We need a six-axis collaborative arm on a column that packs cartons with a vacuum gripper. It's for small food and cosmetics packers who can't give up floor space for a fenced robot. We'd sell about 300 a year through dealers, who bolt it down, commission it and repair it on site. They pay about €26,000 without the cabinet, so parts and labour have to stay under €14,000. Dealers also fit their own tools, so the tool face must be ISO 9409-1-80-6-M8.

It carries 20 kg, gripper included, at 1,750 mm reach. It takes three cartons at a time, each 450 x 216 x 235 mm and up to 4 kg, standing side by side at 218 mm pitch. The belt is 500 mm above the floor and the pick point about 1.4 m from the column. I want six picks a minute, with a quarter-turn swing to the case, and the row must turn a quarter turn either way. Cartons stay upright, and may not drop if the air or power fails. The foot must fit a 450 mm square, and the whole thing stay under 160 kg so that it ships on one pallet. IP54, two shifts. People work next to it, so the joint hardware must suit category 3 safety functions; the firmware is another team's job. Our existing cabinet gives 48 V and air at 6 bar.

We have CNC lathes and mills, grinding, sheet metal with laser and press brake, welding, a paint line, 3D printers and a board assembly line. Foundries for sand, gravity and die casting, forges, moulders, extruders, carbon-tube winders, platers and the usual drive and pneumatics suppliers are within a day's drive.

---

## What the pick point and the load ask

The carton's bottom is at 500 mm. Carton, cups, heads and stem stack up to a tool flange at 976 mm. With the shoulder at 1,115 mm (a 900 mm column plus 215), an upper arm of 830 mm and a forearm of 790 mm reach that point at 1.4 m with the elbow bent 60°, well away from straight. Stretched, they give 830 + 790 + 129 = 1,749 mm in the arm's plane. The tool stands 104 mm beside axis 1, so the reach from that axis is 1,752 mm.

The payload alone asks 20 x 9.81 x 1.75 = 343 N m of the shoulder. The arm's own weight about doubles that: some 680 N m by estimate. Six picks a minute leave 10 s each. I allow 1.5 s for a quarter turn, which peaks at 120°/s. With the row turned outwards, the last carton ends 1.4 + 0.218 + 0.108 = 1.73 m out and moves at 3.6 m/s, which could injure someone, so a safety laser scanner must slow the arm when people come near; safe speeds are to be worked out by ISO/TS 15066.

## Choices that shape the arm

| Choice | Loses | Wins |
|---|---|---|
| Forearm roll drive | At the wrist: its 11 kg (estimate) adds 85 N m to the elbow, leaving about 16 N m of its rating | At the elbow, its barrel along the forearm |
| Shoulder motor | The base's 4.3 N m motor: 4.3 x 160 x 0.65 = 447 N m | 8 N m: 832 N m, so the gear's 819 N m is the limit |
| Large link joints | Twelve radial M5 screws: 12 x 7 kN x 0.15 x 56 mm = 0.7 kN m before slip | Split clamp with four M5 screws: slips at about 1,650 N m by estimate |
| Column tube | 120 x 5 mm: tool sinks 1.6 mm at 680 N m | 180 x 5 mm: 0.46 mm |
| Housings | Milled: about 20 kg of billet for each large one | Sand-cast, seats machined |
| Air hoses | Inside: an 8 mm hose and the 5.6 mm harness don't fit the wrist's 10 mm bore | Outside, in a conduit |

The large joints peak at 1,000 to 1,140 N m, so radial screws would slip there. At forearm and wrist, radial screws stay. The roll drive twists both joints with up to 430 N m. The forearm's twelve M5 hold that by friction. The wrist's eight M4 hold 8 x 4 kN x 0.15 x 38 mm = 0.18 kN m, enough for the load's 69 N m; at the peak they work in shear, with 430 / (8 x 0.038) = 1.4 kN each. The forearm's joint also bends, with about 220 N m at rest: 4 x 220 / (12 x 0.108) = 0.7 kN a screw, against 1.05 kN of friction. The wrist's bends with 76 N m from the payload alone: 4 x 76 / (8 x 0.076) = 0.5 kN, against 0.6 kN. The wrist's own weight and the load's twist use up part of the rest, so its slip is to be worked out with the weighed parts. Hard stops are to be tested there.

## Three drive sizes for six axes

Each drive joins a strain wave gear, frameless motor, spring-applied brake and two encoders round a hollow shaft. One crossed roller bearing carries the output. The large size serves axes 1 to 3, the medium axis 4, the small axes 5 and 6. Sharing sizes keeps patterns, moulds and dealers' spares few, which the cost aim needs.

| Axis | Must hold or give | Rated / peak, N m |
|---|---|---|
| 1 base | 293 N m: about 105 kg m² (estimate) x 2.8 rad/s² | 447 / 1,140 |
| 2 shoulder | 680 N m (estimate) | 819 / 1,140 |
| 3 elbow | 180 N m payload, about 260 with the links | 361 / 1,000 |
| 4 forearm roll | 69 N m, 20 kg at 0.35 m | 168 / 430 |
| 5 wrist tilt | 63 N m, 20 kg centred 190 mm past the flange | 64 / 113 |
| 6 tool | load centre near its axis | 64 / 113 |

The elbow's gear is 120:1, since 160:1 at 3,200 rpm stops at 120°/s and I want 150. The brakes hold through the gears: 8 x 160 = 1,280 N m at the shoulder, 1.2 x 120 = 144 N m at the wrist, before friction.

The upper arm is a 120 x 3 mm tube, bonded over 55 mm and screwed into its collars. At 1,140 N m its skimmed ends see 42 MPa, before the screw holes' notch effect. The bearings' moment ratings are to be confirmed with the supplier.

The shoulder's motor bridge loses about 22 W, so an aluminium heat bridge leads from its encoder plate to the housing wall.

## Holding three cartons

Each head has 27 bellows cups of 34 mm and its own ejector. A 1 mm restrictor in each cup lets 0.125 Nl/s in. The ejector draws 0.9 Nl/s at -40 kPa, so the vacuum switch closes only with 20 cups sealed. Those hold 20 x 908 mm² x 40 kPa = 726 N against a carton's 39 N. A non-return valve in the ejector and a check valve at the blow-off port keep the vacuum when air fails, but seven open cups would let in 0.9 Nl/s and lose the grip in a second or two. Each cup needs a check valve that shuts when it finds no seal, to be tested. Shut valves keep the vacuum up even with too few cups sealed, or with no carton, so each head also needs vacuum sensors inside enough cups to hold its carton through the swing.

The head body is an extrusion: chamber, ejector channel and mounting slots come in one section, with 900 needed a year.

## Materials and processes

| Pieces | Material | Process |
|---|---|---|
| Housings, base | aluminium A356, T6 | sand-cast with cores, seats machined; 2.5 mm stock |
| Caps | ABS | injection-moulded, drafted ribs |
| Gear and motor housings, rear flanges | 6061-T6 | turned, drilled |
| Output hubs, bearing carriers, tool flange | 7075-T6 | turned, drilled |
| Clamp halves | 7075-T6 | turned in pairs, milled |
| Rotor shafts, cable tubes | 42CrMo4 | turned, ground |
| Arm tubes, collars | 6061-T6 | turned, painted |
| Column parts | S235 | sawn tube, laser-cut plate, welded, powder-coated |
| Adapter, stem, cross frame | 6061-T6 | turned; sawn; laser-cut; then milled |
| Head bodies | 6063-T6 | extruded, drilled |
| Saddles, clips, spiders, cable anchors | PA12 | printed |
| Gaskets | EPDM | die-cut |

Gears, motors, bearings, brakes, encoders, seals, connectors, ejectors, cups and fittings are bought.

## Harness inside, air outside

One cable enters the base. Loose cores run from board to board through the cable tubes, tied on both sides of each joint so that they twist in the tubes; the tool's thin cores wind in a loose coil in the flange instead. Spiders keep the harness off the screw tips in the arm tubes.

The conduit is clamped on the forearm and slides through guides on the upper arm, so a bending elbow draws length from the loop at the shoulder. Behind the wrist the two hoses hang in loops of 690 and 720 mm; half a turn of the tool needs 580 and 620 mm. The price is a smaller range with hoses on: ±60° at axes 4 and 5, ±180° at axis 6.

## Assembly and repair on site

Motor, brake and gear are joined on the bench, and the cartridge slides into its housing from the front. Output bearing, seal and hub follow, then encoders and board from the back. Links go together from the base outwards, the harness drawn through each before it closes. Caps, gripper and conduit come last. A dealer reaches a board by three cap screws, and parts a large link joint with four.

## Check against the brief

- **20 kg at reach:** met by calculation at the shoulder, with about 720 of 819 N m for a load centred 190 mm past the flange. The wrist then holds 63 of its 64 N m before the flange's own weight, so that limit is to be tested. Missed with the full gripper, about 7 kg plus 12 kg of cartons: it must hang within 45° of plumb, where the flange reaches 1.71 m. With cartons upright it reaches 1.62 m: is that enough, as the pick point is at 1.4 m? With cup valves and sensors the gripper may weigh 8 kg at most: it's to be weighed, and the 45° limit checked again.
- **1,750 mm reach:** met, 1,752 mm.
- **Pick point:** met, carton bottom at 500 mm and 1.4 m out.
- **Upright cartons:** met, the wrist's ±60° keep the stem plumb with the forearm anywhere from 28° up to 91° down. Held level, the loaded gripper would ask about 80 N m of the wrist's 64, so the controller keeps it within 45° of plumb.
- **Quarter turn of the row:** met, ±180° with hoses on.
- **Six picks a minute:** to be tested. The arm runs at full speed only with nobody near; slowed for people beside it, it may miss the rate, so that is to be tested too. The supply limits a full-reach lift with rated load to about 85°/s, and the conduit's shoulder loop must be tried through the base swing.
- **No drop without air or power:** missed with open cups until they have their valves, and the sensors that these call for; how many cups need a sensor, and how it's wired, is to be worked out; brakes hold the arm; leakage to be tested.
- **Foot in 450 mm square:** met, 380 mm. It has holes for eight M16 floor anchors, which aren't in the model; their pull on the dealer's floor is to be worked out.
- **Under 160 kg:** met on a budget of 126 kg (arm 64, column 55, gripper 7). An arm 12 kg over budget still passes; to be weighed.
- **Tool face:** met, six M8 on 80 mm, 50 H7 recess.
- **48 V and 6 bar:** motors and ejectors are chosen for them, but the arm draws up to 45 A, and 90 A for a second. Does the existing cabinet give that, and has it the safety contactors and braking resistor that the arm counts on?
- **IP54:** lip seals and foam gaskets are in place; to be tested.
- **Two shifts:** to be tested. The shoulder's board runs near 90 °C by estimate, so its parts must be rated for that. The life of gears, bearings and twisting cores at 16 hours a day is still to be worked out.
- **People next to it:** missed until a scanner slows the arm. Its place and field are to be worked out from the arm's stopping time, and from the belt and cases that could hide someone.
- **Category 3:** each joint has two encoders and two channels that can each stop it; to be validated with the firmware.
- **€14,000:** not costed, so quotes and labour must be added up before release; scanner, cup valves and cup sensors add to it. Shared drive sizes, cast housings and extruded heads serve it.
- **300 a year:** castings, moulded caps and extrusions suit it.

## A swing and a grip not yet safe

The model that follows has no scanner, no check valves in the cups and no vacuum sensors inside them. All three hold up its release, and so do the costing and the answers on reach and cabinet.

design.py (build123d, millimetres) builds the pieces and their assembly, and ends with product, the parts list, where each made piece names the folder of its shop programs. Its other words: bodies: what moves as one, the first standing still; joins: how the copies of a body hold; joints: a tree, each at 0 in the pose drawn; couples: gears, screws, belts and cables; cables: drawn only; order: each copy with the way it comes from, and how far; show: about six seconds of the product at work; stands: false if it is held, hung or bolted down; mounted: what a wall, door or bench holds; yearly: how many are made in a year; spec: the ratings, loads, sizes and flows of such a product; drives: what moves each axis; tools: tool points with their payload; unit: two parts of one bought reducer or screw. Part 1 of 4:

FILE: design.py
"""Six-axis collaborative case packer, 20 kg, 1750 mm reach, on a column, with three vacuum heads."""

import math
from collections import defaultdict
from functools import cache

from build123d import *


COLUMN_TURN = 8
UPPER_ARM_RISE = 29
FOREARM_FALL = 31.5
TOOL_TURN = 2

# Links
UPPER_ARM = 830  # axis 2 to axis 3
FOREARM = 790  # axis 3 to axis 5
UPPER_TUBE, FORE_TUBE, TUBE_WALL = 120, 90, 3
TUBE_LAP = 55  # bonded length in a collar
TUBE_END_GAP = 0.5
TUBE_SKIM = 0.8  # turned off the diameter of a tube's ends, which trues them for the glue line
TUBE_SCREW, TUBE_SCREWS, TUBE_SCREW_IN = 3, 4, 12  # thread, count and distance from the tube's end
UPPER_COLLAR_L, UPPER_COLLAR_STRAIGHT, UPPER_COLLAR_TIP = 75, 45, 132
ELBOW_COLLAR_L, ELBOW_COLLAR_STRAIGHT, ELBOW_COLLAR_TIP = 82, 56, 104
WRIST_COLLAR_L, WRIST_COLLAR_D = 76, 100
COLLAR_WEB = 6  # the ring that the forearm's tube stops on

# Fits and threads
SLIP, PRESS, SNUG, RETAINED, BOND = 0.04, 0.02, 0.01, 0.02, 0.1  # on the diameter: pilot, press fit, bearing seat, retaining compound, glue line
SOCKET_SLIP = 0.12  # in the wide milled sockets of the housings
CENTRED = 0.01  # the pilots that centre flexspline and wave generator in the circular spline, finish-turned to gauges
SEAL_PRESS, LIP_GRIP, WAVE_PRESS = 0.2, 0.4, 0.4  # of a shaft seal's case and lip, and of a wave washer
LEAD_IN = 0.5
RUNNING_GAP = 1
PITCH = {2.5: 0.45, 3: 0.5, 4: 0.7, 5: 0.8, 6: 1, 8: 1.25, 10: 1.5}
CLEAR = {2.5: 2.9, 3: 3.4, 4: 4.5, 5: 5.5, 6: 6.6, 8: 9, 10: 11}
HEAD = {2.5: 4.5, 3: 5.5, 4: 7, 5: 8.5, 6: 10, 8: 13, 10: 16}  # ISO 4762
KEY = {2.5: 2, 3: 2.5, 4: 3, 5: 4, 6: 5, 8: 6, 10: 8}
SUNK_HEAD = 2.24  # ISO 10642, times the thread
SUNK_KEY = {3: 2, 4: 2.5, 5: 3, 6: 4}
SUNK_BY = 0.5
LENGTHS = (5, 6, 8, 10, 12, 16, 20, 25, 30, 35, 40, 45, 50)
PIN_OUT = 4  # of the dowel that clocks a spigot

# Split clamps of the large link joints: four screws draw two flanges together with about 110 kN, which slips at 1650 N m and opens at 3300 N m
CLAMP_RIM, CLAMP_RIM_T, CLAMP_ROOT, CLAMP_TAPER, CLAMP_BORE = 127, 7, 117, 15, 103
# The halves can close in by CLAMP_TAKE_UP, 0.33 along the axis: their spring takes 0.09 of it, and the three widths 0.15 at worst
CLAMP_W, CLAMP_PLAY, CLAMP_TAKE_UP, CLAMP_SLIT = 26, 0.5, 1.25, 4
CLAMP_M, CLAMP_SCREW_L, CLAMP_SCREW_IN, CLAMP_SCREW_PITCH, CLAMP_SEAT, CLAMP_POCKET, CLAMP_THREAD_L = 5, 20, 5.5, 14, 10, 9, 13.5
CLAMP_ROOM = CLAMP_W / 2 + CLAMP_PLAY  # what a clamp takes of each link's end

# Common to all drives; angles run from the housing's branch
BALL_W, STEADY_W = 7, 4  # the rotor's bearings, and the encoder hub's
FLANGE_T, FLANGE_SPIGOT = 6.5, 2
FLANGE_SCREWS, FLANGE_START = 4, 45
MOTOR_WALL, DRUM_HOLES = 3.5, 8
POSTS, POST_START = 3, 60
BRAKE_SCREWS, BRAKE_START, BRAKE_PLATE_T, BRAKE_GAP = 3, 30, 1.9, 0.1
CLIP_PLAY, KEY_PLAY = 0.1, 0.02
STUD, LONG_STUD, POST_THREAD_L, SPACER_L = 6, 14, 7, 2
SIDE_SOCKET_AT, MOTOR_LEAD_AT, BRAKE_SOCKET_AT, MOTOR_ENCODER_AT, OUTPUT_ENCODER_AT = 15, 105, 156, 215, 255
SIDE_SIGNAL_AT, CENTRE_POWER_AT, CENTRE_SIGNAL_AT, WRIST_CENTRE_AT, TOOL_LEAD_AT, TOOL_LEAD_R = 40, -20, -82, -25, 37, 18
POWER_SOCKET, SIGNAL_SOCKET, TOOL_LEAD_SOCKET = (13, 15), (7, 9), (5, 6)  # on top of a board: height, and depth from mouth to pins
SIGNAL_LEAD, MOTOR_CORES = 2, 6  # cores in each row of a motor's lead
MOTOR_READER_AT, OUTPUT_READER_AT, READER_SCREW, READER_SINK, READER_THREAD_L = 180, 300, 2.5, 2.6, 4.2
HUB_SET_M, HUB_SET_AT = 3, (0, 240)
PLATE_T, BOARD_T, PEG = 5, 1.6, 3
PAD_L, PAD_W, PAD_T = 16, 42, 2.5  # gap pad under the bridge, squeezed to the spacers' length
AIR_GAP, READ_GAP = 0.6, 0.5
FOAM_T, FOAM_FITTED = 4, 2.7  # the cap's gasket
SHIM_T, PILOT_L, STACK_PLAY = 0.2, 2, 0.3
SPLINE_SCREWS, BOSS_SCREWS, SPLINE_RIM = 16, 8, 3
CAST_STOCK, CAST_WALL, CAST_FILLET = 2.5, 8, 3
HUB_FLOOR, TUBE_STOP, SEAL_Z = -3, 3, 0.5
RELIEF_Z = -6  # a groove inside the neck lightens the hubs of forearm and wrist
TUBE_LEAD, CROSS_PIN_IN, CROSS_PIN_SHORT = 15, 4, 0.2  # the cable tube's lead-in for its seal, in degrees; its pin, from the flexspline and short of the bore
CAP_BOSS_WALL, CAP_FLOOR, CAP_RIBS, CAP_RIB_T, CAP_TAB, CAP_TAB_L, RIB_DRAFT = 1.75, 2.4, 4, 1.3, 2.5, 4, 0.6

# Heat bridge of the shoulder's board: a foot under the gap pad, a leg past the motor and a shoe at the housing's wall; radii from the joint's axis
HEAT_W, HEAT_L, HEAT_FOOT_T, HEAT_SHOE_L, FILLER_T = 66, 91, 10, 26, 2
HEAT_TOE, HEAT_LEG, HEAT_BACK = 29, 74, 85
HEAT_WINDOW, HEAT_WINDOW_W, HEAT_CORNER = 51, 44, 4  # for the motor's plug
HEAT_M, HEAT_SCREW_L, HEAT_SCREW_AT, HEAT_SCREW_PITCH, HEAT_SINK = 4, 10, 35, 53, 4.5


class Size:
    """One size of joint. Its z runs from the housing's front face, where the output is, back to the cap; the branch points to +x."""

    def __init__(self, **sizes):
        self.sizes = sizes
        self.motor, self.standoff, self.takes = sizes["name"], sizes["rear"], self  # takes: the size whose spigot enters the branch
        self.window = 0  # in the barrel's wall, where that runs on across the branch
        vars(self).update(sizes)
        self.seal_end = SEAL_Z + self.seal_w  # the shoulder that the output seal is pressed against
        self.bearing_z = self.seal_end + self.seal_gap
        self.gear_z = self.bearing_z + self.bearing_w
        self.flange_z = self.gear_z + self.carrier  # front of the gear housing
        self.seat_z = self.flange_z + self.gear_flange
        self.cup_room = round(self.teeth + 3)
        self.web_z = self.seat_z + self.web
        self.boss_z = self.gear_z - 1
        self.spline_z = self.boss_z + self.cup_l
        self.motor_z = self.spline_z + self.spline_w
        self.lip_z = self.motor_z + 1.5
        self.washer_z = self.lip_z + self.lip_w + 1.5
        self.front_ball_z = self.washer_z + self.wave_h
        self.wall_z = self.front_ball_z + BALL_W
        self.stack_z = self.wall_z + RUNNING_GAP + self.coil_head
        self.stack_end = self.stack_z + self.stack
        self.back_z = self.stack_end + self.coil_head + self.lead_room
        self.brake_z = self.back_z + FLANGE_T
        self.rear_ball_z = self.brake_z - BALL_W
        self.ring_z = self.brake_z + self.brake_h + RUNNING_GAP
        self.clip_z = self.ring_z + self.ring_t - self.clip_edge - CLIP_PLAY - self.clip_t
        self.track_z = self.ring_z + 2 * self.ring_t + RUNNING_GAP
        self.plate_z = self.brake_z + self.plate_post
        self.board_z = self.plate_z + PLATE_T + SPACER_L
        self.cap_z = self.board_z + BOARD_T + self.cap_post
        self.tube_z = self.well_floor + TUBE_STOP
        self.tube_bore, self.tube_tip = self.tube - 2 * self.tube_wall, self.tube - 1.2 * self.tube_wall
        self.tube_end = self.plate_z + PLATE_T
        self.coil_room = self.stator - 2 * self.stator_rim + 1.6
        self.cap_well = HEAD[self.post_m] + 1
        self.nose = self.ball - 2  # seats of wave generator and brake hub
        self.rim_plane = Plane((0, 0, self.rim_z), x_dir=(math.cos(math.radians(self.slant)), 0, math.sin(math.radians(self.slant))), z_dir=(-math.sin(math.radians(self.slant)), 0, math.cos(math.radians(self.slant))))
        self.branch_face = Pos(self.branch_l, 0, self.branch_z) * Rot(0, 90, 0)


# Rotor bearings, brake, encoders and board, which the large and medium joints share
BIG_REAR = dict(
    rear="Large", ball=40, ball_od=52, lip_w=7, wave_id=43.5, wave_t=0.6, wave_h=2.4, shaft_bore=30, key=4, key_l=10, clip_groove=36, clip_t=1.75, clip_edge=3,
    clip_lug=5.8, clip_back=4.2, clip_hole=2.5, clip_room=51,  # DIN 471 asks 50.2 round the spread clip
    tube=25, tube_wall=1.5, tube_press=0.03, cross_pin=3,
    tube_seal=32, tube_seal_w=4, brake=96, disc=78, brake_h=24, brake_pcd=86, brake_m=4, hub=58, hub_flats=46, flange_m=4, lead_room=4,
    post_m=4, post_flats=8, post_hole=4.3, post_pcd=108, plate_post=40, cap_post=20,
    ring_t=3, motor_ring=76, ring_seat=55, output_ring=52, steady=30, steady_od=37, motor_track=33, output_track=22.5, reader_l=10, reader_w=20, reader_pitch=14,
    plate_hub=48, plate_arm=22, shelf=102, pad_r=38, board=138, board_hole=28, socket_r=59, centre_socket_r=40, motor_lead=2.3, motor_rows=2, notch=16,
    pegs=[(SIDE_SOCKET_AT, 61.3, 13.7), (MOTOR_LEAD_AT, 61.3, 19.4), (CENTRE_POWER_AT, 48.5, 8.55), (CENTRE_SIGNAL_AT, 44.8, 2.35)],
    bundle="Arm", anchor_pcd=78, anchor_h=7, tie_r=20, ties={"Arm": CENTRE_POWER_AT, "Signal": CENTRE_SIGNAL_AT, "Wrist": CENTRE_SIGNAL_AT})
LARGE = Size(
    name="Large", barrel=196, length=238, rim_z=152, slant=15, crown=170, crown_r=14, branch=150, branch_z=80, branch_l=118, blend=6, neck=150, neck_tip=150, neck_l=20,
    wall=4.5, cap_wall=3, clamped=True, spigot=112, spigot_l=3, slip=0.06, hollow=108, relief=0, pin=4, pin_l=8, pin_r=60, land=160, seal=190, seal_w=10, seal_gap=1, web=12,
    bore=185, carrier=10, gear_flange=6, mount_pcd=175, mount_n=24, sleeve=158, shell=130,
    bearing_bore=80, bearing=165, bearing_w=22, rollers=124, roller=8.8, bearing_n=10, inner_pcd=97, outer_pcd=148, bearing_m=5,
    teeth=114.3, spline=155, spline_w=19, spline_pcd=140, spline_m=8, cup_l=31.3, boss=72, boss_bore=32, boss_pcd=54, boss_m=8, boss_floor=21.5, well_floor=4, cross_pin_l=28,
    torque=4.3, stator=115, stack=25, coil_head=6.5, stator_bore=87, rotor_bore=72, drum_hole=10, stator_rim=2.8, slots=24, poles=28, flange_pcd=123, **BIG_REAR)
# Axis 2: the large joint with a stronger motor; it is 10 longer, and the cap's standoffs are so much shorter
SHOULDER = Size(**{**LARGE.sizes, **dict(
    motor="Shoulder", torque=8, stator=130, stack=35, stator_bore=100, rotor_bore=84, drum_hole=14, shell=146, flange_pcd=138, standoff="Shoulder", cap_post=10)})
MEDIUM = Size(
    name="Medium", barrel=160, length=222, rim_z=138, slant=15, crown=138, crown_r=12, branch=140, branch_z=75, branch_l=164, blend=8, neck=148, neck_tip=128, neck_l=42,
    wall=4, cap_wall=3, clamped=False, spigot=108, spigot_l=15, slip=0.06, hollow=92, relief=112, relief_l=28, radial_m=5, radial_n=12, pin=4, pin_l=10, pin_r=59, land=120, seal=145, seal_w=7.5, seal_gap=1, web=12, takes=LARGE,
    bore=140, carrier=8, gear_flange=5, mount_pcd=130, mount_n=12, sleeve=116, shell=116, window=70, window_z=90,
    bearing_bore=55, bearing=120, bearing_w=15, rollers=85, roller=6, bearing_n=8, inner_pcd=65, outer_pcd=105, bearing_m=5,
    teeth=81.28, spline=110, spline_w=14, spline_pcd=100, spline_m=5, cup_l=23.8, boss=52, boss_bore=26, boss_pcd=40, boss_m=6, boss_floor=HUB_FLOOR, well_floor=HUB_FLOOR, cross_pin_l=16,
    torque=2.4, stator=85, stack=23, coil_head=5.5, stator_bore=63, rotor_bore=51, drum_hole=0, stator_rim=2.2, slots=18, poles=20, flange_pcd=106, **BIG_REAR)
SMALL = Size(
    name="Small", barrel=106, length=154, rim_z=96, slant=20, crown=96, crown_r=8, branch=92, branch_z=62, branch_l=68, blend=5, neck=92, neck_tip=92, neck_l=20,
    wall=4, cap_wall=2.5, clamped=False, spigot=76, spigot_l=12, slip=SOCKET_SLIP, hollow=62, relief=74, relief_l=10, radial_m=4, radial_n=8, pin=3, pin_l=10, pin_r=42, land=80, seal=100, seal_w=7, seal_gap=3, web=9,
    bore=100, carrier=0, gear_flange=4, mount_pcd=83, mount_n=8, sleeve=74, shell=74,
    bearing_bore=35, bearing=95, bearing_w=15, rollers=66, roller=6, bearing_n=8, inner_pcd=45, outer_pcd=83, bearing_m=4,
    teeth=50.8, spline=70, spline_w=7.5, spline_pcd=62, spline_m=3, cup_l=21.3, boss=32, boss_bore=16, boss_pcd=24, boss_m=4, boss_floor=HUB_FLOOR, well_floor=HUB_FLOOR, cross_pin_l=12,
    torque=0.85, stator=60, stack=18, coil_head=4.5, stator_bore=43, rotor_bore=33, drum_hole=0, stator_rim=1.8, slots=18, poles=20, flange_pcd=67, motor_lead=1.3, motor_rows=1, notch=10,
    rear="Small", ball=20, ball_od=32, lip_w=5, wave_id=26.4, wave_t=0.4, wave_h=1.6, shaft_bore=13.5, key=2, key_l=6, clip_groove=17, clip_t=1.2, clip_edge=1.5,
    clip_lug=3.9, clip_back=2.4, clip_hole=2, clip_room=27,  # DIN 471 asks 26.2 round the spread clip
    tube=12, tube_wall=1, tube_press=PRESS, cross_pin=2,
    tube_seal=16, tube_seal_w=3, brake=56, disc=42, brake_h=13, brake_pcd=49, brake_m=3, hub=32, hub_flats=24, flange_m=3, lead_room=3.4,
    post_m=3, post_flats=5.5, post_hole=3.2, post_pcd=67, plate_post=24, cap_post=8,
    ring_t=2, motor_ring=42, ring_seat=30, output_ring=29, steady=15, steady_od=21, motor_track=20, output_track=13, reader_l=7, reader_w=14, reader_pitch=9,
    plate_hub=30, plate_arm=15, shelf=0, board=88, board_hole=16, socket_r=37, centre_socket_r=22, pegs=[(WRIST_CENTRE_AT, 26.8, 2.35)],
    bundle="Wrist", anchor_pcd=52, anchor_h=5, tie_r=12, ties={"Wrist": WRIST_CENTRE_AT, "Tool": TOOL_LEAD_AT})

# Harness: loose single cores, which twist freely; to a pole four of 2.5 mm2 in the arm and two of 0.75 mm2 in the wrist, and 0.14 mm2 to the tool
ARM_CORES, ARM_CORE, ARM_SIGNALS, WRIST_CORES, WRIST_CORE, WRIST_SIGNALS, TOOL_CORES, TOOL_CORE, TOOL_LEAD = 8, 2.8, 4, 4, 1.5, 2.4, 5, 1, 3
BUNDLES = {"Arm": 10.4, "Signal": ARM_SIGNALS, "Wrist": 5.6, "Tool": 3}  # diameters; in the arm the power cores lie round the grey signal lead
COIL_D, COIL_TURNS, COIL_PITCH, COIL_Z = 36, 3, 7, -22  # the tool cores' slack in the flange, which winds and unwinds as axis 6 turns
TIE_W, TIE_T, TIE_HEAD, TIE_HOLE, TIE_SPAN = 2.5, 1, (5, 3.6, 4.7), 3, 5.6  # the span is the least
EYE_T, EYE_PLAY, EYE_WALL, EYE_ROUND, TONGUE_T, TONGUE_L, TONGUE_HEAD = 4, 1.5, 3.5, 1, 3, 8, 2  # a bundle passes through an eye, and is tied on its tongue
ANCHOR_M, ANCHOR_W, ANCHOR_THREAD_L = 3, 8, 8
SPIDER_T, SPIDER_ARM, SPIDER_PLAY, SPIDER_HOLE_L = 8, 7, 0.3, 5

# P-clip of the tool cores, on the flange's floor
P_CLIP_NYLON_D = 3  # diameter of the cable or bundle that it holds
P_CLIP_NYLON_W = 10  # width of the band
P_CLIP_NYLON_T = 1.2  # thickness of the band
P_CLIP_NYLON_BEND = 1  # inner radius of the upper leg's bend
P_CLIP_NYLON_HOLE = 4.4  # screw hole
P_CLIP_NYLON_HX = 9.5  # from the cable's axis to the screw
P_CLIP_NYLON_END = 14.5  # from the cable's axis to the legs' end
P_CLIP_M, P_CLIP_X, P_CLIP_THREAD_L, P_CLIP_LEGS = 4, 10, 7, 2.6
WASHER_BORE, WASHER_D, WASHER_T = 4.3, 9, 0.8  # ISO 7089

# Column
COLUMN_H, COLUMN_D, COLUMN_WALL = 900, 180, 5
FOOT_SIDE, FOOT_T, TOP_SIDE, TOP_T, PLATE_CORNER = 380, 20, 250, 19, 12
TOP_STOCK, TOP_SEAT, VENT = 1, 220, 40  # the seat is milled into a 20 mm plate
ANCHOR_HOLE, ANCHOR_OUT, ANCHOR_ASIDE = 18, 160, 100
GUSSETS, GUSSET_T, GUSSET_H, GUSSET_L, GUSSET_TOP, GUSSET_TOE, GUSSET_NOTCH = 4, 12, 230, 92, 14, 24, 10
TOP_GUSSET_H, TOP_GUSSET_L, TOP_GUSSET_TIP, TOP_GUSSET_NOTCH = 100, 33, 12, 20

# Base
BASE_D, BASE_WALL, BASE_SEAT, BASE_FOOT, BASE_FOOT_T = 165, 8, 115, 215, 16
BASE_M, BASE_SCREWS, BASE_PCD, BASE_PIN, BASE_PIN_L = 10, 6, 196, 8, 20
LIGHT_D, LIGHT_H, LIGHT_HOLE, LAMPS = 177, 8, 4, 6
LAMP_BOARD, LAMP_BOARD_HOLE, LAMP_PCD, LAMP_ROOM, LAMP_ROOM_H = 178, 120, 171, 180, 6
LAMP_SCREW, LAMP_SCREWS, LAMP_SCREW_PCD, LAMP_SOCKET_R, LAMP_SOCKET_AT, LAMP_THREAD_L, LAMP_WIRE = 3, 3, 161, 68, 40, 7.5, 1.3
INLET_Z, INLET_THREAD, INLET_PITCH, INLET_FACE, INLET_SEAT = 54, 32, 1.5, 39, 80  # M40 hybrid socket
INLET_L, COUPLING, PLUG_D, PLUG_Z, PLUG_L, ROBOT_CABLE = 26, 40, 46, 12, 75, 18

# Tool flange: ISO 9409-1-80-6-M8
TOOL_D, TOOL_L, TOOL_ROOM, TOOL_ROOM_L = 94, 47, 70, 30
TOOL_RIM, TOOL_RIM_L = 100, 6  # the standard's outer pilot, h8
TOOL_PCD, TOOL_M, TOOL_SCREWS, TOOL_THREAD_L, TOOL_RECESS, TOOL_RECESS_L, TOOL_PIN, TOOL_PIN_L, TOOL_PIN_HOLE = 80, 8, 6, 14, 50, 6, 8, 14, 9
TOOL_SOCKET_Z, TOOL_SOCKET_THREAD, TOOL_SOCKET_PITCH, TOOL_SOCKET_FACE, TOOL_SOCKET_SEAT = -23, 10, 0.75, 14, 46  # M8 socket

# Gripper
ADAPTER_T, ADAPTER_PILOT = 8, 4
STEM, STEM_L = 25, 142
STEM_M, STEM_PITCH, STEM_THREAD_L = 5, 14, 19
TENON, TENON_L, TENON_PRESS, TENON_LEAD, MORTISE_L, MORTISE_RELIEF = 24, 4.5, 0.04, 0.3, 4, 4  # the stem's square ends carry the torque of axis 6
FRAME_L, FRAME_W, FRAME_T, FRAME_CORNER, FRAME_WINDOW_W, FRAME_WINDOW = 530, 112, 8, 10, 68, (40, 240)
HEADS, HEAD_PITCH, HEAD_L, HEAD_W, HEAD_H, HEAD_CORNER = 3, 218, 355, 120, 45, 2
HEAD_WALL, HEAD_BOSS, CUP_RIB_W, CUP_RIB_H = 1.6, 7.6, 10, 6.5
SLOT_Y, SLOT_MOUTH = 35, 6.2
SLOT_LIP, SLOT_W, SLOT_DEPTH, SLOT_SCREW_X, SLOT_M, SLOT_NUT_T = 2, 10.6, 8.8, 45, 5, 5.5
COVER_T, COVER_M, COVER_SCREW_IN, COVER_THREAD_L = 8, 3, 5, 9
GASKET_T, GASKET_FITTED = 1.5, 1.2
PORT_X, PORT_Y, PORT_THREAD, PORT_PITCH, PORT_PAD, PORT_DEPTH, FITTING_H = -169, 14, 9.73, 0.907, 16, 8.8, 23  # G1/8
EJECTOR_D, EJECTOR_L, EJECTOR_Z, EJECTOR_WALL, EJECTOR_SCREW, EJECTOR_SCREW_X = 16, 110, -19, 2.5, 8, -130
EJECTOR_WAIST, CHANNEL, EXHAUST, EXHAUST_PITCH = 24, 14, 13.16, 1.337  # G1/4 for the silencer
EJECTOR_X = EJECTOR_SCREW_X - EJECTOR_WAIST
SEAT_CONE, SEAT_SINK = 118, 0.35  # the seat ends in the drill's cone, which the cartridge's chamfered end enters by so much
EJECTOR_SEAT_L = HEAD_L / 2 + EJECTOR_X + EJECTOR_L - SEAT_SINK  # pushed home, the cartridge has its waist under the set screw
SILENCER_D, SILENCER_L, SWITCH_M, SWITCH_D, SWITCH_L, SWITCH_Y, SWITCH_Z, SENSOR_STUD = 16, 28, 5, 12, 26, 36, -24, 6
COVER_KEY = 4  # two screws stand so much lower, and a cover fits one way up only
CUP_D, CUP_H, CUP_PITCH, CUPS_ALONG, CUPS_ACROSS = 34, 38, 37, 9, 3
CUP_THREAD, CUP_STUD, CUP_BORE, CUP_SQUEEZE = 5, 6, 2.5, 0.4
CUP_JET, CUP_JET_L = 1, 2  # the restrictor in each nipple; an open cup lets 0.125 Nl/s in at -40 kPa
UNION_L, UNION_T, UNION_PITCH, UNION_DOWN, UNION_M, UNION_THREAD_L = 40, 13, 15, 32, 3, 9
AIR_TUBE = 8
# Each supply hose hangs in a service loop behind the wrist, which the tool's half turn takes up
SERVICE_LOOPS = ([(-135, -175, 105), (-80, -145, 75), (145, -5, 35), (180, 35, -20), (145, 50, -50), (80, 20, -40)],
                 [(-145, -175, 100), (-105, -150, 70), (170, 25, 50), (180, 45, 10), (145, 80, -30), (110, 80, -40)])
CARTON = (450, 216, 235)

# Conduit
CONDUIT, CONDUIT_RISE = 21, 46
SADDLE_L, SADDLE_FOOT, SADDLE_W, SADDLE_BRIDGE, CLIP_H, CLIP_SCREW_Y = 26, 28, 40, 3, 15, 15
CLIP_EAR, CLIP_SCREW, CLIP_SCREW_L, CLIP_PILOT, CLIP_GRIP = 7, 2.9, 16, 2.3, 0.6
GUIDE_PLAY, GUIDE_MOUTH = 2, 2  # the conduit slides through the upper arm's holders, whose mouths are rounded
BAND_W, BAND_T = 12, 0.7
UPPER_SADDLES, FORE_SADDLES = (212, 618), (215, 630)  # from axis 2 and from axis 3

UP, DOWN = (Align.CENTER, Align.CENTER, Align.MIN), (Align.CENTER, Align.CENTER, Align.MAX)
FLIP = Rot(180, 0, 0)


# ---------------------------------------------------------------- features


def chamfered(line):
    """Points (diameter, z) of a turned line; a third number breaks that corner by so much."""
    points = []
    for k, (d, z, *edge) in enumerate(line):
        for other in (line[k - 1], line[(k + 1) % len(line)]) if edge else ():
            dr, dz = (other[0] - d) / 2, other[1] - z
            share = edge[0] / math.hypot(dr, dz)
            points.append((d + 2 * dr * share, z + dz * share))
        if not edge:
            points.append((d, z))
    return points


def section(line):
    """The half section of a round piece, to revolve about Z."""
    with BuildSketch(Plane.XZ) as sketch:
        Polygon(*[(d / 2, z) for d, z in chamfered(line)], align=None)
    return sketch.sketch


def sleeve(outside, inside, z0, z1, edge=None):
    """The line of a plain ring."""
    return [(d, z, edge) if edge else (d, z) for d, z in ((inside, z0), (outside, z0), (outside, z1), (inside, z1))]


def circle_of(pcd, count, z, start=0, face=Location()):
    """Places on a bolt circle; holes and screws point down each one's z."""
    return [Rot(0, 0, start + 360 * k / count) * Pos(pcd / 2, 0, z) * face for k in range(count)]


def round_about(d, count, z, start=None):
    """Places on a cylinder, looking outwards."""
    return circle_of(d, count, z, 180 / count if start is None else start, Rot(0, 90, 0))


def drill(places, d, depth):
    with Locations(*places):
        Cylinder(d / 2, depth, align=DOWN, mode=Mode.SUBTRACT)


def tap(places, m, depth):
    """Blind threads, with the core hole three pitches deeper."""
    drill(places, m, depth)
    drill(places, round(m - PITCH[m], 1), depth + 3 * PITCH[m])


def countersink(places, m, depth):
    """Clearance holes for ISO 10642 heads, which lie SUNK_BY under the face."""
    cone = SUNK_HEAD * m / 2 + SUNK_BY + 1
    drill(places, CLEAR[m], depth)
    with Locations(*[at * Pos(0, 0, 1) for at in places]):
        Cone(1, cone, cone - 1, align=DOWN, mode=Mode.SUBTRACT)


def longest(most):
    """The longest stock screw that is no longer."""
    return max(length for length in LENGTHS if length <= most)


def spigot_screws(J, d, face=Location()):
    """Where the radial screws of a spigot joint meet the diameter d; the joint's shoulder is at z = 0 of face."""
    return [face * at for at in round_about(d, J.radial_n, -J.spigot_l / 2)]


def spigot_pin(J, face=Location()):
    return [face * Pos(J.pin_r, 0, 0)]


def pin_hole(J):
    """Depth of the dowel's seat in a spigot's shoulder."""
    return J.pin_l - PIN_OUT + 1


def cut_spigot_holes(J, face=Location()):
    """Threads and dowel hole of a spigot."""
    if not J.clamped:
        drill(spigot_screws(J, J.spigot, face), J.radial_m, (J.spigot - J.hollow) / 2 + 1)
    drill([at * FLIP for at in spigot_pin(J, face)], J.pin - PRESS, pin_hole(J))


def cut_socket_holes(J, outside, face=Location()):
    """Countersinks and dowel hole of the socket that takes a spigot."""
    if not J.clamped:
        countersink(spigot_screws(J, outside, face), J.radial_m, (outside - J.spigot) / 2 + 1)
    drill(spigot_pin(J, face), J.pin + 0.1, PIN_OUT + 1)


def clamp_flank(d):
    """Thickness of a spigot's coned flange at the diameter d."""
    return CLAMP_RIM_T + (CLAMP_RIM - d) / 2 * math.tan(math.radians(CLAMP_TAPER))


def clamp_flange(z, way):
    """The line over a flange and the groove behind it, from its face at z: coned on a spigot (way 1), square on a socket (way -1)."""
    root = clamp_flank(CLAMP_ROOT) if way > 0 else CLAMP_RIM_T
    return [(d, z + way * depth) for d, depth in ((CLAMP_RIM, 0), (CLAMP_RIM, CLAMP_RIM_T), (CLAMP_ROOT, root), (CLAMP_ROOT, CLAMP_ROOM))]


def spigot_line(J, outside, z=0):
    """From the bore round a spigot's tip to the outside of its piece; the shoulder is at z."""
    tip, pilot = z - J.spigot_l, J.spigot - J.slip
    shoulder = [*clamp_flange(z, 1), (outside, z + CLAMP_ROOM, LEAD_IN)] if J.clamped else [(outside, z, LEAD_IN)]
    return [(J.hollow, tip, LEAD_IN), (pilot, tip, LEAD_IN if J.clamped else 1), (pilot, z), *shoulder]


# ---------------------------------------------------------------- housing and cap


@cache
def housing_outside(J, stock=0):
    """Barrel and branch, blended; with stock on the three faces for the casting."""
    with BuildPart() as skin:
        with Locations((0, 0, -J.branch_z)):
            Cylinder(J.barrel / 2, J.length + J.branch_z, align=UP, rotation=(0, 0, 180))
        with Locations(J.branch_face * Pos(0, 0, stock)):
            Cylinder(J.branch / 2, J.branch_l + stock, align=DOWN)
        fillet([edge for edge in skin.edges() if edge.geom_type not in (GeomType.LINE, GeomType.CIRCLE)], J.blend)
        split(bisect_by=Plane.XY.offset(-stock))
        split(bisect_by=J.rim_plane.offset(stock), keep=Keep.BOTTOM)
    return skin.part


def cored_bore(J):
    """The drive's seat as cast; the wall round it is thick enough to feed the web."""
    return min(J.bore - 2 * CAST_STOCK, J.barrel - 2 * CAST_WALL)


@cache
def housing_room(J, past=1):
    """What the sand core leaves hollow; it runs past the three mouths by so much."""
    mouth = CLAMP_BORE if J.takes.clamped else J.takes.spigot - 2 * CAST_STOCK
    with BuildPart() as room:
        with Locations(J.branch_face * Pos(0, 0, past)):
            Cylinder(mouth / 2, J.branch_l + past, align=DOWN)
        if J.takes.clamped:  # the branch is thinned behind its flange
            bore, flange = J.branch / 2 - J.wall, CLAMP_ROOM + CLAMP_RIM_T
            with Locations(J.branch_face * Pos(0, 0, -flange)):
                Cone(bore, mouth / 2, bore - mouth / 2, align=DOWN)
                with Locations((0, 0, mouth / 2 - bore)):
                    Cylinder(bore, J.branch_l - flange - bore + mouth / 2, align=DOWN)
        Cylinder(J.barrel / 2, J.length if J.window else J.web_z, align=UP, mode=Mode.SUBTRACT)  # the ring round the output bearing stays whole
        if J.window:  # the wall across the branch takes the elbow's torque, and the harness passes through it
            fillet([edge for edge in room.edges() if edge.geom_type not in (GeomType.LINE, GeomType.CIRCLE)], CAST_FILLET)
            with Locations(Pos(0, 0, J.window_z) * Rot(0, 90, 0)):
                Cylinder(J.window / 2, J.barrel / 2 + J.wall, align=UP)
        pocket, throat = cored_bore(J), J.sleeve - 2 * CAST_STOCK
        top = J.rim_z + J.barrel / 2 * math.tan(math.radians(J.slant)) + past
        revolve(section([(0, -past), (pocket, -past), (pocket, J.seat_z - CAST_STOCK, 2), (throat, J.seat_z - CAST_STOCK), (throat, J.web_z),
                         (J.barrel - 2 * J.wall, J.web_z, 3), (J.barrel - 2 * J.wall, top), (0, top)]), axis=Axis.Z)
    return room.part


def bearing_screws(J, z):
    return circle_of(J.outer_pcd, J.bearing_n, z, 180 / J.bearing_n, FLIP)


def mount_screws(J, z):
    """They hold the drive in its housing; in the small joint they are the bearing's own."""
    return circle_of(J.mount_pcd, J.mount_n, z, 180 / J.mount_n, FLIP)


@cache
def make_housing(J):
    with BuildPart() as housing:
        add(housing_outside(J))
        add(housing_room(J), mode=Mode.SUBTRACT)
        throat, stop = J.sleeve + 0.5, [(J.seal, J.seal_end), (J.bore, J.seal_end, LEAD_IN)] if J.seal > J.bore else []
        revolve(section([(0, 0), (J.seal + 2, 0), (J.seal, 1), *stop, (J.bore, J.seat_z), (throat, J.seat_z), (throat, J.web_z), (0, J.web_z)]), axis=Axis.Z, mode=Mode.SUBTRACT)
        drill(mount_screws(J, J.seat_z), J.bearing_m, J.web + 1)
        drill([J.branch_face], J.takes.spigot, J.takes.spigot_l + 1)
        with Locations(J.branch_face):
            Cone(J.takes.spigot / 2, J.takes.spigot / 2 + LEAD_IN, LEAD_IN, align=DOWN, mode=Mode.SUBTRACT)
        cut_socket_holes(J.takes, J.branch, J.branch_face)
        if J.takes.clamped:
            groove = section([*clamp_flange(0, -1), (J.branch + 2, -CLAMP_ROOM), (J.branch + 2, 0)])
            revolve(J.branch_face * groove, axis=J.branch_face.z_axis, mode=Mode.SUBTRACT)
    return housing.part


def cap_plane(J):
    """The cap's rim, on top of the gasket."""
    return Plane(Pos(0, 0, FOAM_FITTED / math.cos(math.radians(J.slant))) * J.rim_plane.location)


def rim_oval(J, d):
    """Half axes of a cylinder's section on the slanted rim."""
    return d / 2 / math.cos(math.radians(J.slant)), d / 2


@cache
def cap_dome(J, inset=0):
    """The cap's outside, or a dome that lies so far inside it."""
    with BuildPart() as dome:
        with BuildSketch(cap_plane(J)):
            Ellipse(*rim_oval(J, J.barrel - 2 * inset))
        with BuildSketch(Plane.XY.offset(J.length - inset)):
            Circle(J.crown / 2 - inset)
        loft(ruled=True)
        fillet(dome.edges().sort_by(Axis.Z)[-1], J.crown_r - inset)
    return dome.part


def posts(J, z):
    return circle_of(J.post_pcd, POSTS, z, POST_START)


@cache
def cap_fittings(J):
    """Screw bosses, and ribs whose tabs centre the cap in the housing."""
    height, boss = J.length - J.cap_wall / 2 - J.cap_z, J.cap_well / 2 + CAP_BOSS_WALL
    tab = J.barrel / 2 - J.wall - 0.6
    feet = [Pos(0, 0, J.rim_z + at.position.X * math.tan(math.radians(J.slant)) - CAP_TAB_L) * at for at in circle_of(2 * (tab - CAP_TAB), CAP_RIBS, 0, 180 / CAP_RIBS)]
    with BuildPart() as fittings:
        for reach, rise in ((4 * CAP_TAB, J.length - J.rim_z / 2), (CAP_TAB, 2 * CAP_TAB_L + FOAM_FITTED)):
            with BuildSketch(*[Plane(foot) for foot in feet]):
                Rectangle(reach, CAP_RIB_T, align=(Align.MIN, Align.CENTER))
            extrude(amount=rise, taper=-RIB_DRAFT)
            if reach > CAP_TAB:
                add(cap_dome(J, J.cap_wall / 2), mode=Mode.INTERSECT)
        with Locations(*posts(J, J.cap_z)):
            Cone(boss, boss + height / 50, height, align=UP)
    return fittings.part


@cache
def cap_wells(J):
    """The wells and holes of the cap's screws."""
    floor = J.cap_z + CAP_FLOOR
    with BuildPart() as wells:
        with Locations(*posts(J, floor)):
            Cone(J.cap_well / 2, J.cap_well / 2 + (J.length - floor) / 50, J.length - floor, align=UP)
            Cylinder(CLEAR[J.post_m] / 2, CAP_FLOOR, align=DOWN)
    return wells.part


@cache
def make_cap(J):
    with BuildPart() as cap:
        add(cap_dome(J))
        add(cap_dome(J, J.cap_wall), mode=Mode.SUBTRACT)
        add(cap_fittings(J))
        add(cap_wells(J), mode=Mode.SUBTRACT)
    return cap.part


@cache
def make_cap_gasket(J):
    with BuildPart() as gasket:
        with BuildSketch():
            Ellipse(*rim_oval(J, J.barrel))
            Ellipse(*rim_oval(J, J.barrel - 2 * J.wall), mode=Mode.SUBTRACT)
        extrude(amount=FOAM_T)
    return gasket.part


# ---------------------------------------------------------------- made pieces of a drive, all


def hub_well(J):
    """Diameter of the well over the heads of the flexspline's screws."""
    return J.boss_pcd + HEAD[J.boss_m] + 2


def hub_line(J):
    land, ring, pilot = J.bearing_z - 1, J.rollers - J.roller - 1, J.bearing_bore - CENTRED
    taper = [(J.neck, -8)] if J.neck_tip < J.neck else []
    step = [(J.neck, -RUNNING_GAP, LEAD_IN), (J.land, -RUNNING_GAP)] if J.land < J.neck else [(J.neck, 0), (J.land, 0, LEAD_IN)]
    floor, way, seat = J.well_floor, J.tube_bore, J.tube - J.tube_press
    well = [(hub_well(J), floor), (hub_well(J), HUB_FLOOR, LEAD_IN)] if floor > HUB_FLOOR else []
    return [*spigot_line(J, J.neck_tip, -J.neck_l), *taper, *step, (J.land, land, 1), (ring, land), (ring, J.bearing_z), (pilot, J.bearing_z), (pilot, J.gear_z + 1, 0.4),
            (J.boss + CENTRED, J.gear_z + 1, 0.3), (J.boss + CENTRED, J.boss_z - SHIM_T), (seat, J.boss_z - SHIM_T, 0.3), (seat, J.tube_z),
            (way, J.tube_z), (way, floor, 1), *well, (J.hollow, HUB_FLOOR)]


def hub_screws(J, z):
    return circle_of(J.inner_pcd, J.bearing_n, z, 180 / J.bearing_n, FLIP)


def boss_screws(J, z):
    return circle_of(J.boss_pcd, BOSS_SCREWS, z, 0, FLIP)


def cross_pin(J, d):
    """Where the cable tube's pin meets the diameter d; it lies between two screws, and the output bearing shuts it in."""
    return round_about(d, 1, J.boss_z - CROSS_PIN_IN, 180 / BOSS_SCREWS)


@cache
def make_output_hub(J):
    with BuildPart() as hub:
        revolve(section(hub_line(J)), axis=Axis.Z)
        if J.relief:
            revolve(section(sleeve(J.relief, 0, RELIEF_Z - J.relief_l, RELIEF_Z)), axis=Axis.Z, mode=Mode.SUBTRACT)
        drill(hub_screws(J, HUB_FLOOR), CLEAR[J.bearing_m], J.bearing_z - HUB_FLOOR)
        drill(boss_screws(J, J.boss_floor), CLEAR[J.boss_m], J.gear_z + 1 - J.boss_floor)
        if J.boss_floor > J.well_floor:
            drill(boss_screws(J, J.well_floor), HEAD[J.boss_m] + 1, J.boss_floor - J.well_floor)
        drill(cross_pin(J, J.bearing_bore), J.cross_pin - PRESS, (J.bearing_bore - J.tube_bore) / 2)
        if J is not MEDIUM:  # its harness is tied in the forearm
            tap(anchor_screws(J, HUB_FLOOR, FLIP), ANCHOR_M, ANCHOR_THREAD_L)
        cut_spigot_holes(J, Pos(0, 0, -J.neck_l))
    return hub.part


def bearing_face(J):
    """It touches the outer ring only."""
    relief = J.outer_pcd - 2 * J.bearing_m - 2
    return [(J.cup_room, J.gear_z + 1), (relief, J.gear_z + 1), (relief, J.gear_z)]


def carrier_pilot(J):
    return J.cup_room + 5


def carrier_line(J):
    rim, end, outside, pilot = J.gear_z - PILOT_L, J.flange_z + PILOT_L, J.bore - SOCKET_SLIP, carrier_pilot(J) - CENTRED
    return [*bearing_face(J), (J.bearing + CENTRED, J.gear_z), (J.bearing + CENTRED, rim, 0.3), (outside, rim, 0.3), (outside, J.flange_z, LEAD_IN), (pilot, J.flange_z),
            (pilot, end, 0.3), (J.cup_room, end, 0.3)]


@cache
def make_bearing_carrier(J):
    """Centres the output bearing on a gear that is wider than the bearing's bolt circle."""
    with BuildPart() as carrier:
        revolve(section(carrier_line(J)), axis=Axis.Z)
        drill(bearing_screws(J, J.gear_z), J.bearing_m, J.carrier)
        drill(mount_screws(J, J.gear_z - PILOT_L), CLEAR[J.bearing_m], J.carrier + PILOT_L)
    return carrier.part


def gear_housing_line(J):
    """Without a carrier it is a cup, which centres the output bearing on the circular spline, and whose rim stops the seal."""
    end, floor, outside = J.spline_z + SPLINE_RIM, J.flange_z + PILOT_L + 0.5, J.bore - SOCKET_SLIP
    if J.carrier:
        front = [(J.cup_room, floor), (carrier_pilot(J), floor), (carrier_pilot(J), J.flange_z, 0.3), (outside, J.flange_z, LEAD_IN)]
    else:
        front = [*bearing_face(J), (J.bearing + CENTRED, J.gear_z), (J.bearing + CENTRED, J.seal_end, LEAD_IN), (outside, J.seal_end, 0.3)]
    return [*front, (outside, J.seat_z, LEAD_IN), (J.sleeve, J.seat_z), (J.sleeve, end, 0.3), (J.spline + CENTRED, end, 0.3),
            (J.spline + CENTRED, J.spline_z), (J.cup_room, J.spline_z, LEAD_IN)]


def spline_screws(J, z):
    return circle_of(J.spline_pcd, SPLINE_SCREWS, z, 0, FLIP)


def spline_screw(J):
    """Where the heads of the circular spline's screws sit, and their length."""
    length = longest(J.motor_z - J.flange_z + J.spline_m)
    return J.motor_z + 2 * J.spline_m - length, length


@cache
def make_gear_housing(J):
    with BuildPart() as housing:
        revolve(section(gear_housing_line(J)), axis=Axis.Z)
        drill(mount_screws(J, J.flange_z), CLEAR[J.bearing_m], J.gear_flange)
        drill(spline_screws(J, J.flange_z), CLEAR[J.spline_m], J.spline_z - J.flange_z)
        drill(spline_screws(J, J.flange_z), HEAD[J.spline_m] + 0.5, spline_screw(J)[0] - J.flange_z)
    return housing.part


def motor_waist(J):
    """Diameter and ends of the thin wall between the threads at both ends of the motor housing."""
    return J.stator + 2 * MOTOR_WALL, J.motor_z + 3 * J.spline_m + 1, J.back_z - 4 * J.flange_m


def motor_housing_line(J):
    front, relief, web, threads_end = J.motor_z - SPLINE_RIM, J.cup_room, J.ball_od - 4, motor_waist(J)[1]
    step = [(J.sleeve, threads_end, LEAD_IN), (J.shell, threads_end)] if J.shell < J.sleeve else []
    return [(J.spline + CENTRED, front, 0.3), (J.sleeve, front, 0.3), *step, (J.shell, J.back_z, LEAD_IN), (J.stator + BOND, J.back_z, LEAD_IN), (J.stator + BOND, J.stack_z),
            (J.coil_room, J.stack_z), (J.coil_room, J.wall_z), (J.ball_od + RETAINED, J.wall_z, LEAD_IN), (J.ball_od + RETAINED, J.washer_z), (web, J.washer_z), (web, J.lip_z + J.lip_w),
            (J.ball_od, J.lip_z + J.lip_w), (J.ball_od, J.lip_z, LEAD_IN), (relief, J.lip_z), (relief, J.motor_z), (J.spline + CENTRED, J.motor_z)]


def flange_screws(J, z):
    return circle_of(J.flange_pcd, FLANGE_SCREWS, z, FLANGE_START)


@cache
def make_motor_housing(J):
    with BuildPart() as housing:
        revolve(section(motor_housing_line(J)), axis=Axis.Z)
        revolve(section(sleeve(J.sleeve, *motor_waist(J))), axis=Axis.Z, mode=Mode.SUBTRACT)
        tap(spline_screws(J, J.motor_z), J.spline_m, 2 * J.spline_m + 2)
        tap(flange_screws(J, J.back_z), J.flange_m, 3 * J.flange_m)
    return housing.part


def stator_ring_line(J):
    return sleeve(J.stator - BOND, J.coil_room - 0.6, J.stack_end, J.back_z - FLANGE_SPIGOT - STACK_PLAY)


@cache
def make_stator_ring(J):
    with BuildPart() as ring:
        revolve(section(stator_ring_line(J)), axis=Axis.Z)
    return ring.part


def rear_flange_line(J):
    """Its bearing locates the rotor both ways: the outer ring lies between the lip and the brake's counter plate."""
    front, pilot, lip, seat = J.back_z - FLANGE_SPIGOT, J.stator + BOND - SLIP, J.ball_od - 4, J.ball_od + RETAINED
    return [(lip, front, 0.3), (pilot, front, 0.3), (pilot, J.back_z), (J.shell, J.back_z, LEAD_IN), (J.shell, J.brake_z, LEAD_IN),
            (seat, J.brake_z, 0.3), (seat, J.rear_ball_z), (lip, J.rear_ball_z)]


def brake_screws(J, z):
    return circle_of(J.brake_pcd, BRAKE_SCREWS, z, BRAKE_START)


def lead_notch(J):
    """The round end of the motor leads' notch in the rear flange; it lies over the windings, and the notch runs out through the flange's rim."""
    return circle_of(J.stator - 2 * J.stator_rim, 1, J.brake_z, MOTOR_LEAD_AT)[0]


@cache
def make_rear_flange(J):
    through = FLANGE_T + FLANGE_SPIGOT
    with BuildPart() as flange:
        revolve(section(rear_flange_line(J)), axis=Axis.Z)
        drill(flange_screws(J, J.brake_z), CLEAR[J.flange_m], through)
        drill(posts(J, J.brake_z), J.post_m, through)
        drill(brake_screws(J, J.brake_z), J.brake_m, through)
        drill([lead_notch(J)], J.notch, through)
        with Locations(lead_notch(J)):
            Box(J.shell / 2, J.notch, through, align=(Align.MIN, Align.CENTER, Align.MAX), mode=Mode.SUBTRACT)
    return flange.part


def shaft_front(J):
    return J.spline_z - J.clip_t - 5


def clip_grooves(J):
    """Both ends of the grooves for the circlips of wave generator and brake hub."""
    return [(J.spline_z - J.clip_t - CLIP_PLAY, J.spline_z), (J.clip_z, J.clip_z + J.clip_t + CLIP_PLAY)]


def rotor_shaft_line(J):
    front, end, step = shaft_front(J), J.ring_z + J.ring_t, J.brake_z - 0.3
    nose, journal, shoulder, seat = J.nose - RETAINED, J.ball + SNUG, J.ball + 3, J.rotor_bore - BOND
    cam_clip, hub_clip = [[(nose, z0), (J.clip_groove, z0), (J.clip_groove, z1), (nose, z1)] for z0, z1 in clip_grooves(J)]
    return [(J.shaft_bore, front + J.tube_seal_w), (J.tube_seal, front + J.tube_seal_w), (J.tube_seal, front, 0.3), (nose, front, 0.3), *cam_clip, (nose, J.motor_z),
            (journal, J.motor_z, 0.3), (journal, J.wall_z), (shoulder, J.wall_z), (shoulder, J.stack_z - 4), (J.rotor_bore + 4, J.stack_z - 4, 0.3), (J.rotor_bore + 4, J.stack_z - 2),
            (seat, J.stack_z - 2), (seat, J.stack_end + 2, LEAD_IN), (shoulder, J.stack_end + 2), (shoulder, J.rear_ball_z), (journal, J.rear_ball_z), (journal, step, 0.3),
            (nose, step), *hub_clip, (nose, end, 0.3), (J.shaft_bore, end, 0.3)]


def drum_holes(J):
    """They lighten the wide seat of a large rotor."""
    return circle_of((J.rotor_bore + J.ball) / 2 + 2, DRUM_HOLES, J.stack_end + 2) if J.drum_hole else []


def key_seats(J):
    """The floors of the keyways for wave generator and brake; x runs along the shaft."""
    return [Pos(J.nose / 2 - 0.6 * J.key, 0, z) * Rot(0, 90, 0) for z in (J.spline_z + J.spline_w / 2, J.brake_z + 1 + 0.35 * J.brake_h)]


@cache
def make_key(J):
    """DIN 6885 A."""
    with BuildPart() as key:
        with BuildSketch():
            SlotOverall(J.key_l, J.key)
        extrude(amount=J.key)
    return key.part


def keyway_reach(J):
    return J.nose / 2 + 0.4 * J.key + 0.1


def cut_keyway(J):
    Box(keyway_reach(J), J.key + KEY_PLAY, 2 * J.length, align=(Align.MIN, Align.CENTER, Align.CENTER), mode=Mode.SUBTRACT)


@cache
def make_rotor_shaft(J):
    key = make_key(J)
    with BuildPart() as shaft:
        revolve(section(rotor_shaft_line(J)), axis=Axis.Z)
        with Locations(*key_seats(J)):
            add(key, mode=Mode.SUBTRACT)
        if J.drum_hole:
            drill(drum_holes(J), J.drum_hole, J.stack + 6)
    return shaft.part


def hub_square(J):
    """Where the brake hub's square begins and ends."""
    return BRAKE_PLATE_T + 0.5, J.brake_h / 2


def brake_hub_line(J):
    """It bears on the rear bearing's inner ring at z = 0, and carries the motor's encoder ring; the circlip lies in its end."""
    neck, seat, square, ring, clip = J.ball + 3, J.ring_seat - RETAINED, hub_square(J)[0], J.ring_z - J.brake_z, J.clip_z - J.brake_z
    return [(J.nose, 0, 0.3), (neck, 0, 0.3), (neck, square), (J.hub, square, LEAD_IN), (J.hub, ring), (seat, ring), (seat, ring + J.ring_t, 0.3),
            (J.clip_room, ring + J.ring_t, 0.3), (J.clip_room, clip), (J.nose, clip)]

@cache
def make_brake_hub(J):
    """The brake's disc slides on its square, so that the armature can press it on the counter plate."""
    with BuildPart() as hub:
        revolve(section(brake_hub_line(J)), axis=Axis.Z)
        with BuildSketch():
            Circle(J.hub)
            Rectangle(J.hub_flats, J.hub_flats, rotation=45, mode=Mode.SUBTRACT)
        extrude(amount=hub_square(J)[1], mode=Mode.SUBTRACT)
        cut_keyway(J)
    return hub.part


@cache
def make_tube(outside, wall, length):
    with BuildPart() as tube:
        Cylinder(outside / 2, length, align=UP)
        Hole(outside / 2 - wall)
    return tube.part


def cable_tube_line(J, stock=0):
    """Its far end is coned, to pass the seal's lip."""
    outside = J.tube + stock
    cone = (outside - J.tube_tip) / 2 / math.tan(math.radians(TUBE_LEAD))
    return [(J.tube_bore, J.tube_z), (outside, J.tube_z, LEAD_IN + stock / 2), (outside, J.tube_end - cone), (J.tube_tip, J.tube_end), (J.tube_bore, J.tube_end)]


@cache
def make_cable_tube(J):
    """Pressed and pinned in the output hub, it turns the output encoder; the gear's inner seal runs on its ground and hard-chromed land."""
    with BuildPart() as tube:
        revolve(section(cable_tube_line(J)), axis=Axis.Z)
        drill(cross_pin(J, J.tube), J.cross_pin + 0.1, 2 * J.tube_wall)
    return tube.part


def encoder_hub_line(J):
    """Its collar lies between the output encoder's ring and, at z = 0, the bearing in the plate, and so sets the reading gap."""
    track, step = J.track_z - J.plate_z, -0.5
    bore, seat, journal, shoulder, collar = J.tube + SLIP, J.steady - RETAINED, J.steady + SNUG, J.steady + 1.8, J.steady + 3
    return [(bore, track - J.ring_t, LEAD_IN), (seat, track - J.ring_t, 0.3), (seat, track), (collar, track), (collar, step), (shoulder, step), (shoulder, 0),
            (journal, 0), (journal, STEADY_W, 0.3), (bore, STEADY_W, 0.3)]


def hub_set_screws(J, d):
    return [round_about(d, 1, (J.track_z - J.plate_z) / 2, angle)[0] for angle in HUB_SET_AT]


@cache
def make_encoder_hub(J):
    with BuildPart() as hub:
        revolve(section(encoder_hub_line(J)), axis=Axis.Z)
        drill(hub_set_screws(J, J.steady + 3), HUB_SET_M, J.steady / 2)
    return hub.part


def readers(J, z):
    return [Rot(0, 0, MOTOR_READER_AT) * Pos(J.motor_track, 0, z), Rot(0, 0, OUTPUT_READER_AT) * Pos(J.output_track, 0, z)]


def reader_screws(J, z):
    return [at * hole for at in readers(J, z) for hole in reader_holes(J)]


def plate_outline(J):
    """Three arms; on the large plate a shelf between two of them takes the board's heat to the standoffs, and at the shoulder to the heat bridge."""
    with BuildSketch() as outline:
        if J.shelf:
            Circle(J.shelf / 2)
            Polygon((0, 0), *[tuple(at.position)[:2] for at in circle_of(2 * J.shelf, 2 * POSTS, 0, POST_START)[:3]], align=None, mode=Mode.INTERSECT)
        Circle(J.plate_hub / 2)
        with Locations(*circle_of(0, POSTS, 0, POST_START)):
            RectangleRounded(J.post_pcd / 2 + 5, J.plate_arm, 4, align=(Align.MIN, Align.CENTER))
        Circle(J.steady_od / 2 - 1, mode=Mode.SUBTRACT)
    return outline.sketch


def heat_screws(z):
    return [Pos(HEAT_SCREW_AT, side * HEAT_SCREW_PITCH / 2, z) * FLIP for side in (-1, 1)]


def shelf_threads():
    return [Rot(0, 0, MOTOR_LEAD_AT) * at for at in heat_screws(0)]


@cache
def make_encoder_plate(J):
    blank = plate_outline(J)
    with BuildPart() as plate:
        extrude(blank, amount=PLATE_T)
        revolve(section([(0, 0), (J.steady_od + RETAINED + 0.6, 0), (J.steady_od + RETAINED, 0.3), (J.steady_od + RETAINED, STEADY_W), (0, STEADY_W)]), axis=Axis.Z, mode=Mode.SUBTRACT)
        drill(posts(J, PLATE_T), CLEAR[J.post_m], PLATE_T)
        drill(reader_screws(J, PLATE_T), CLEAR[READER_SCREW], PLATE_T)
        drill(reader_screws(J, PLATE_T), HEAD[READER_SCREW] + 0.5, READER_SINK)
        if J.shelf:
            drill(shelf_threads(), HEAT_M, PLATE_T)
    return plate.part


HEAT_SHOE = SHOULDER.barrel / 2 - SHOULDER.wall - FILLER_T
OUTWARDS = (Align.MIN, Align.CENTER, Align.MAX)


@cache
def make_heat_bridge():
    """Its foot lies under the encoder plate at z = 0."""
    step = HEAT_SHOE_L - HEAT_L
    with BuildPart() as bridge:
        revolve(section([(0, 0), (2 * HEAT_BACK, 0), (2 * HEAT_BACK, step), (2 * HEAT_SHOE, step), (2 * HEAT_SHOE, -HEAT_L), (0, -HEAT_L)]), axis=Axis.Z)
        with Locations((HEAT_TOE, 0, 0)):
            Box(HEAT_SHOE, HEAT_W, HEAT_L, align=OUTWARDS, mode=Mode.INTERSECT)
        with Locations((0, 0, -HEAT_FOOT_T)):
            Box(HEAT_LEG, HEAT_W, HEAT_L, align=OUTWARDS, mode=Mode.SUBTRACT)
        with BuildSketch(), Locations((HEAT_WINDOW, 0)):
            RectangleRounded(HEAT_LEG - HEAT_WINDOW, HEAT_WINDOW_W, HEAT_CORNER, align=OUTWARDS[:2])
        extrude(amount=-HEAT_FOOT_T, mode=Mode.SUBTRACT)
        drill(heat_screws(-HEAT_FOOT_T), CLEAR[HEAT_M], HEAT_FOOT_T)
        drill(heat_screws(-HEAT_FOOT_T), HEAD[HEAT_M] + 0.5, HEAT_SINK)
    return bridge.part


@cache
def make_gap_filler():
    """Injected between the heat bridge's shoe and the cast wall, where it cures soft."""
    with BuildPart() as filler:
        revolve(section(sleeve(2 * (HEAT_SHOE + FILLER_T), 2 * HEAT_SHOE, -HEAT_L, HEAT_SHOE_L - HEAT_L)), axis=Axis.Z)
        Box(2 * HEAT_SHOE, HEAT_W, HEAT_L, align=OUTWARDS, mode=Mode.INTERSECT)
    return filler.part


def tie_span(bundle):
    return max(BUNDLES[bundle], TIE_SPAN)


def tie_holes(J, z):
    """A pair before each socket on top of a board."""
    pairs = sorted({(angle, tie_span(bundle) + TIE_T) for bundle, angle in J.ties.items()})
    return [Rot(0, 0, angle) * Pos(J.tie_r, side * pitch / 2, z) for angle, pitch in pairs for side in (-1, 1)]


@cache
def make_drive_board(J):
    pegs = {(angle, out, side * aside) for angle, out, aside in J.pegs for side in (-1, 1)}  # of the power sockets
    with BuildPart() as board:
        Cylinder(J.board / 2, BOARD_T, align=UP)
        Hole(J.board_hole / 2)
        drill(posts(J, BOARD_T), J.post_hole, BOARD_T)
        drill([Rot(0, 0, angle) * Pos(out, aside, BOARD_T) for angle, out, aside in sorted(pegs)], PEG, BOARD_T)
        drill(tie_holes(J, BOARD_T), TIE_HOLE, BOARD_T)
    return board.part


# ---------------------------------------------------------------- what holds the harness, all; a bundle runs along z, and lies on its holder towards -x


def eye_bore(bundle):
    return BUNDLES[bundle] + 2 * EYE_PLAY


@cache
def cable_eye(bundle, height):
    """An eye with rounded edges, and the tongue on top of it, whose head keeps the tie on."""
    d = BUNDLES[bundle]
    with BuildPart() as eye:
        with Locations((-d / 2 - TONGUE_T / 2, 0, 0)):
            Box(TONGUE_T, d, height + TONGUE_L, align=UP)
            with Locations((0, 0, height + TONGUE_L)):
                Box(TONGUE_T, d + 2 * TONGUE_HEAD, TONGUE_HEAD, align=UP)
        edges = eye.edges().filter_by(Axis.Y).group_by(Axis.X)[-1].sort_by(Axis.Z)
        fillet([edges[0], edges[-1]], EYE_ROUND)
        with BuildSketch(Plane.XZ), Locations((eye_bore(bundle) / 2, 0)):
            Rectangle(EYE_WALL, height, align=Align.MIN)
            fillet(vertices().group_by(Axis.X)[0], EYE_ROUND)
        revolve(axis=Axis.Z)
    return eye.part


def anchor_screws(J, z, face=Location()):
    return circle_of(J.anchor_pcd, 2, z, 0, face)


@cache
def make_cable_anchor(J):
    """It bridges the screw heads on the output hub's floor."""
    eye = cable_eye(J.bundle, EYE_T)
    with BuildPart() as anchor:
        with BuildSketch(Plane.XY.offset(J.anchor_h)):
            SlotCenterToCenter(J.anchor_pcd, ANCHOR_W)
        extrude(amount=EYE_T)
        with Locations(*anchor_screws(J, 0)):
            Cylinder(ANCHOR_W / 2, J.anchor_h, align=UP)
        Hole((eye_bore(J.bundle) + EYE_WALL) / 2)
        with Locations((0, 0, J.anchor_h)):
            add(eye)
        drill(anchor_screws(J, 0, FLIP), CLEAR[ANCHOR_M], J.anchor_h + EYE_T)
    return anchor.part


@cache
def make_spider(tube, bundle):
    """Holds the harness in the middle of an arm tube; the tips of the collar's screws end in its arms, at z = 0."""
    bore, eye = tube - 2 * TUBE_WALL - SPIDER_PLAY, cable_eye(bundle, SPIDER_T)
    with BuildPart() as spider:
        with Locations(*circle_of(0, TUBE_SCREWS, 0, 180 / TUBE_SCREWS)):
            Box(bore, SPIDER_ARM, SPIDER_T, align=(Align.MIN, Align.CENTER, Align.CENTER))
        Cylinder(bore / 2, SPIDER_T, mode=Mode.INTERSECT)
        chamfer(spider.edges().filter_by(GeomType.CIRCLE), LEAD_IN)
        Hole((eye_bore(bundle) + EYE_WALL) / 2)
        with Locations((0, 0, -SPIDER_T / 2)):
            add(eye)
        drill(tube_screws(bore, 0), CLEAR[TUBE_SCREW], SPIDER_HOLE_L)
    return spider.part


@cache
def make_tie(bundle, holder):
    """Drawn round a bundle and a tongue or board of that thickness, and cut off."""
    thick, wide = BUNDLES[bundle], tie_span(bundle)
    with BuildPart() as strap:
        with BuildSketch():
            with Locations((-holder / 2, 0)):
                Rectangle(thick + holder, wide)
            inside = fillet(vertices().group_by(Axis.X)[-1], 0.45 * thick)
            offset(amount=TIE_T)
            add(inside, mode=Mode.SUBTRACT)
        extrude(amount=TIE_W / 2, both=True)
        with Locations((-thick / 2, wide / 2 + TIE_T / 2, 0)):
            Box(*TIE_HEAD, align=(Align.MIN, Align.MIN, Align.CENTER))
    return strap.part
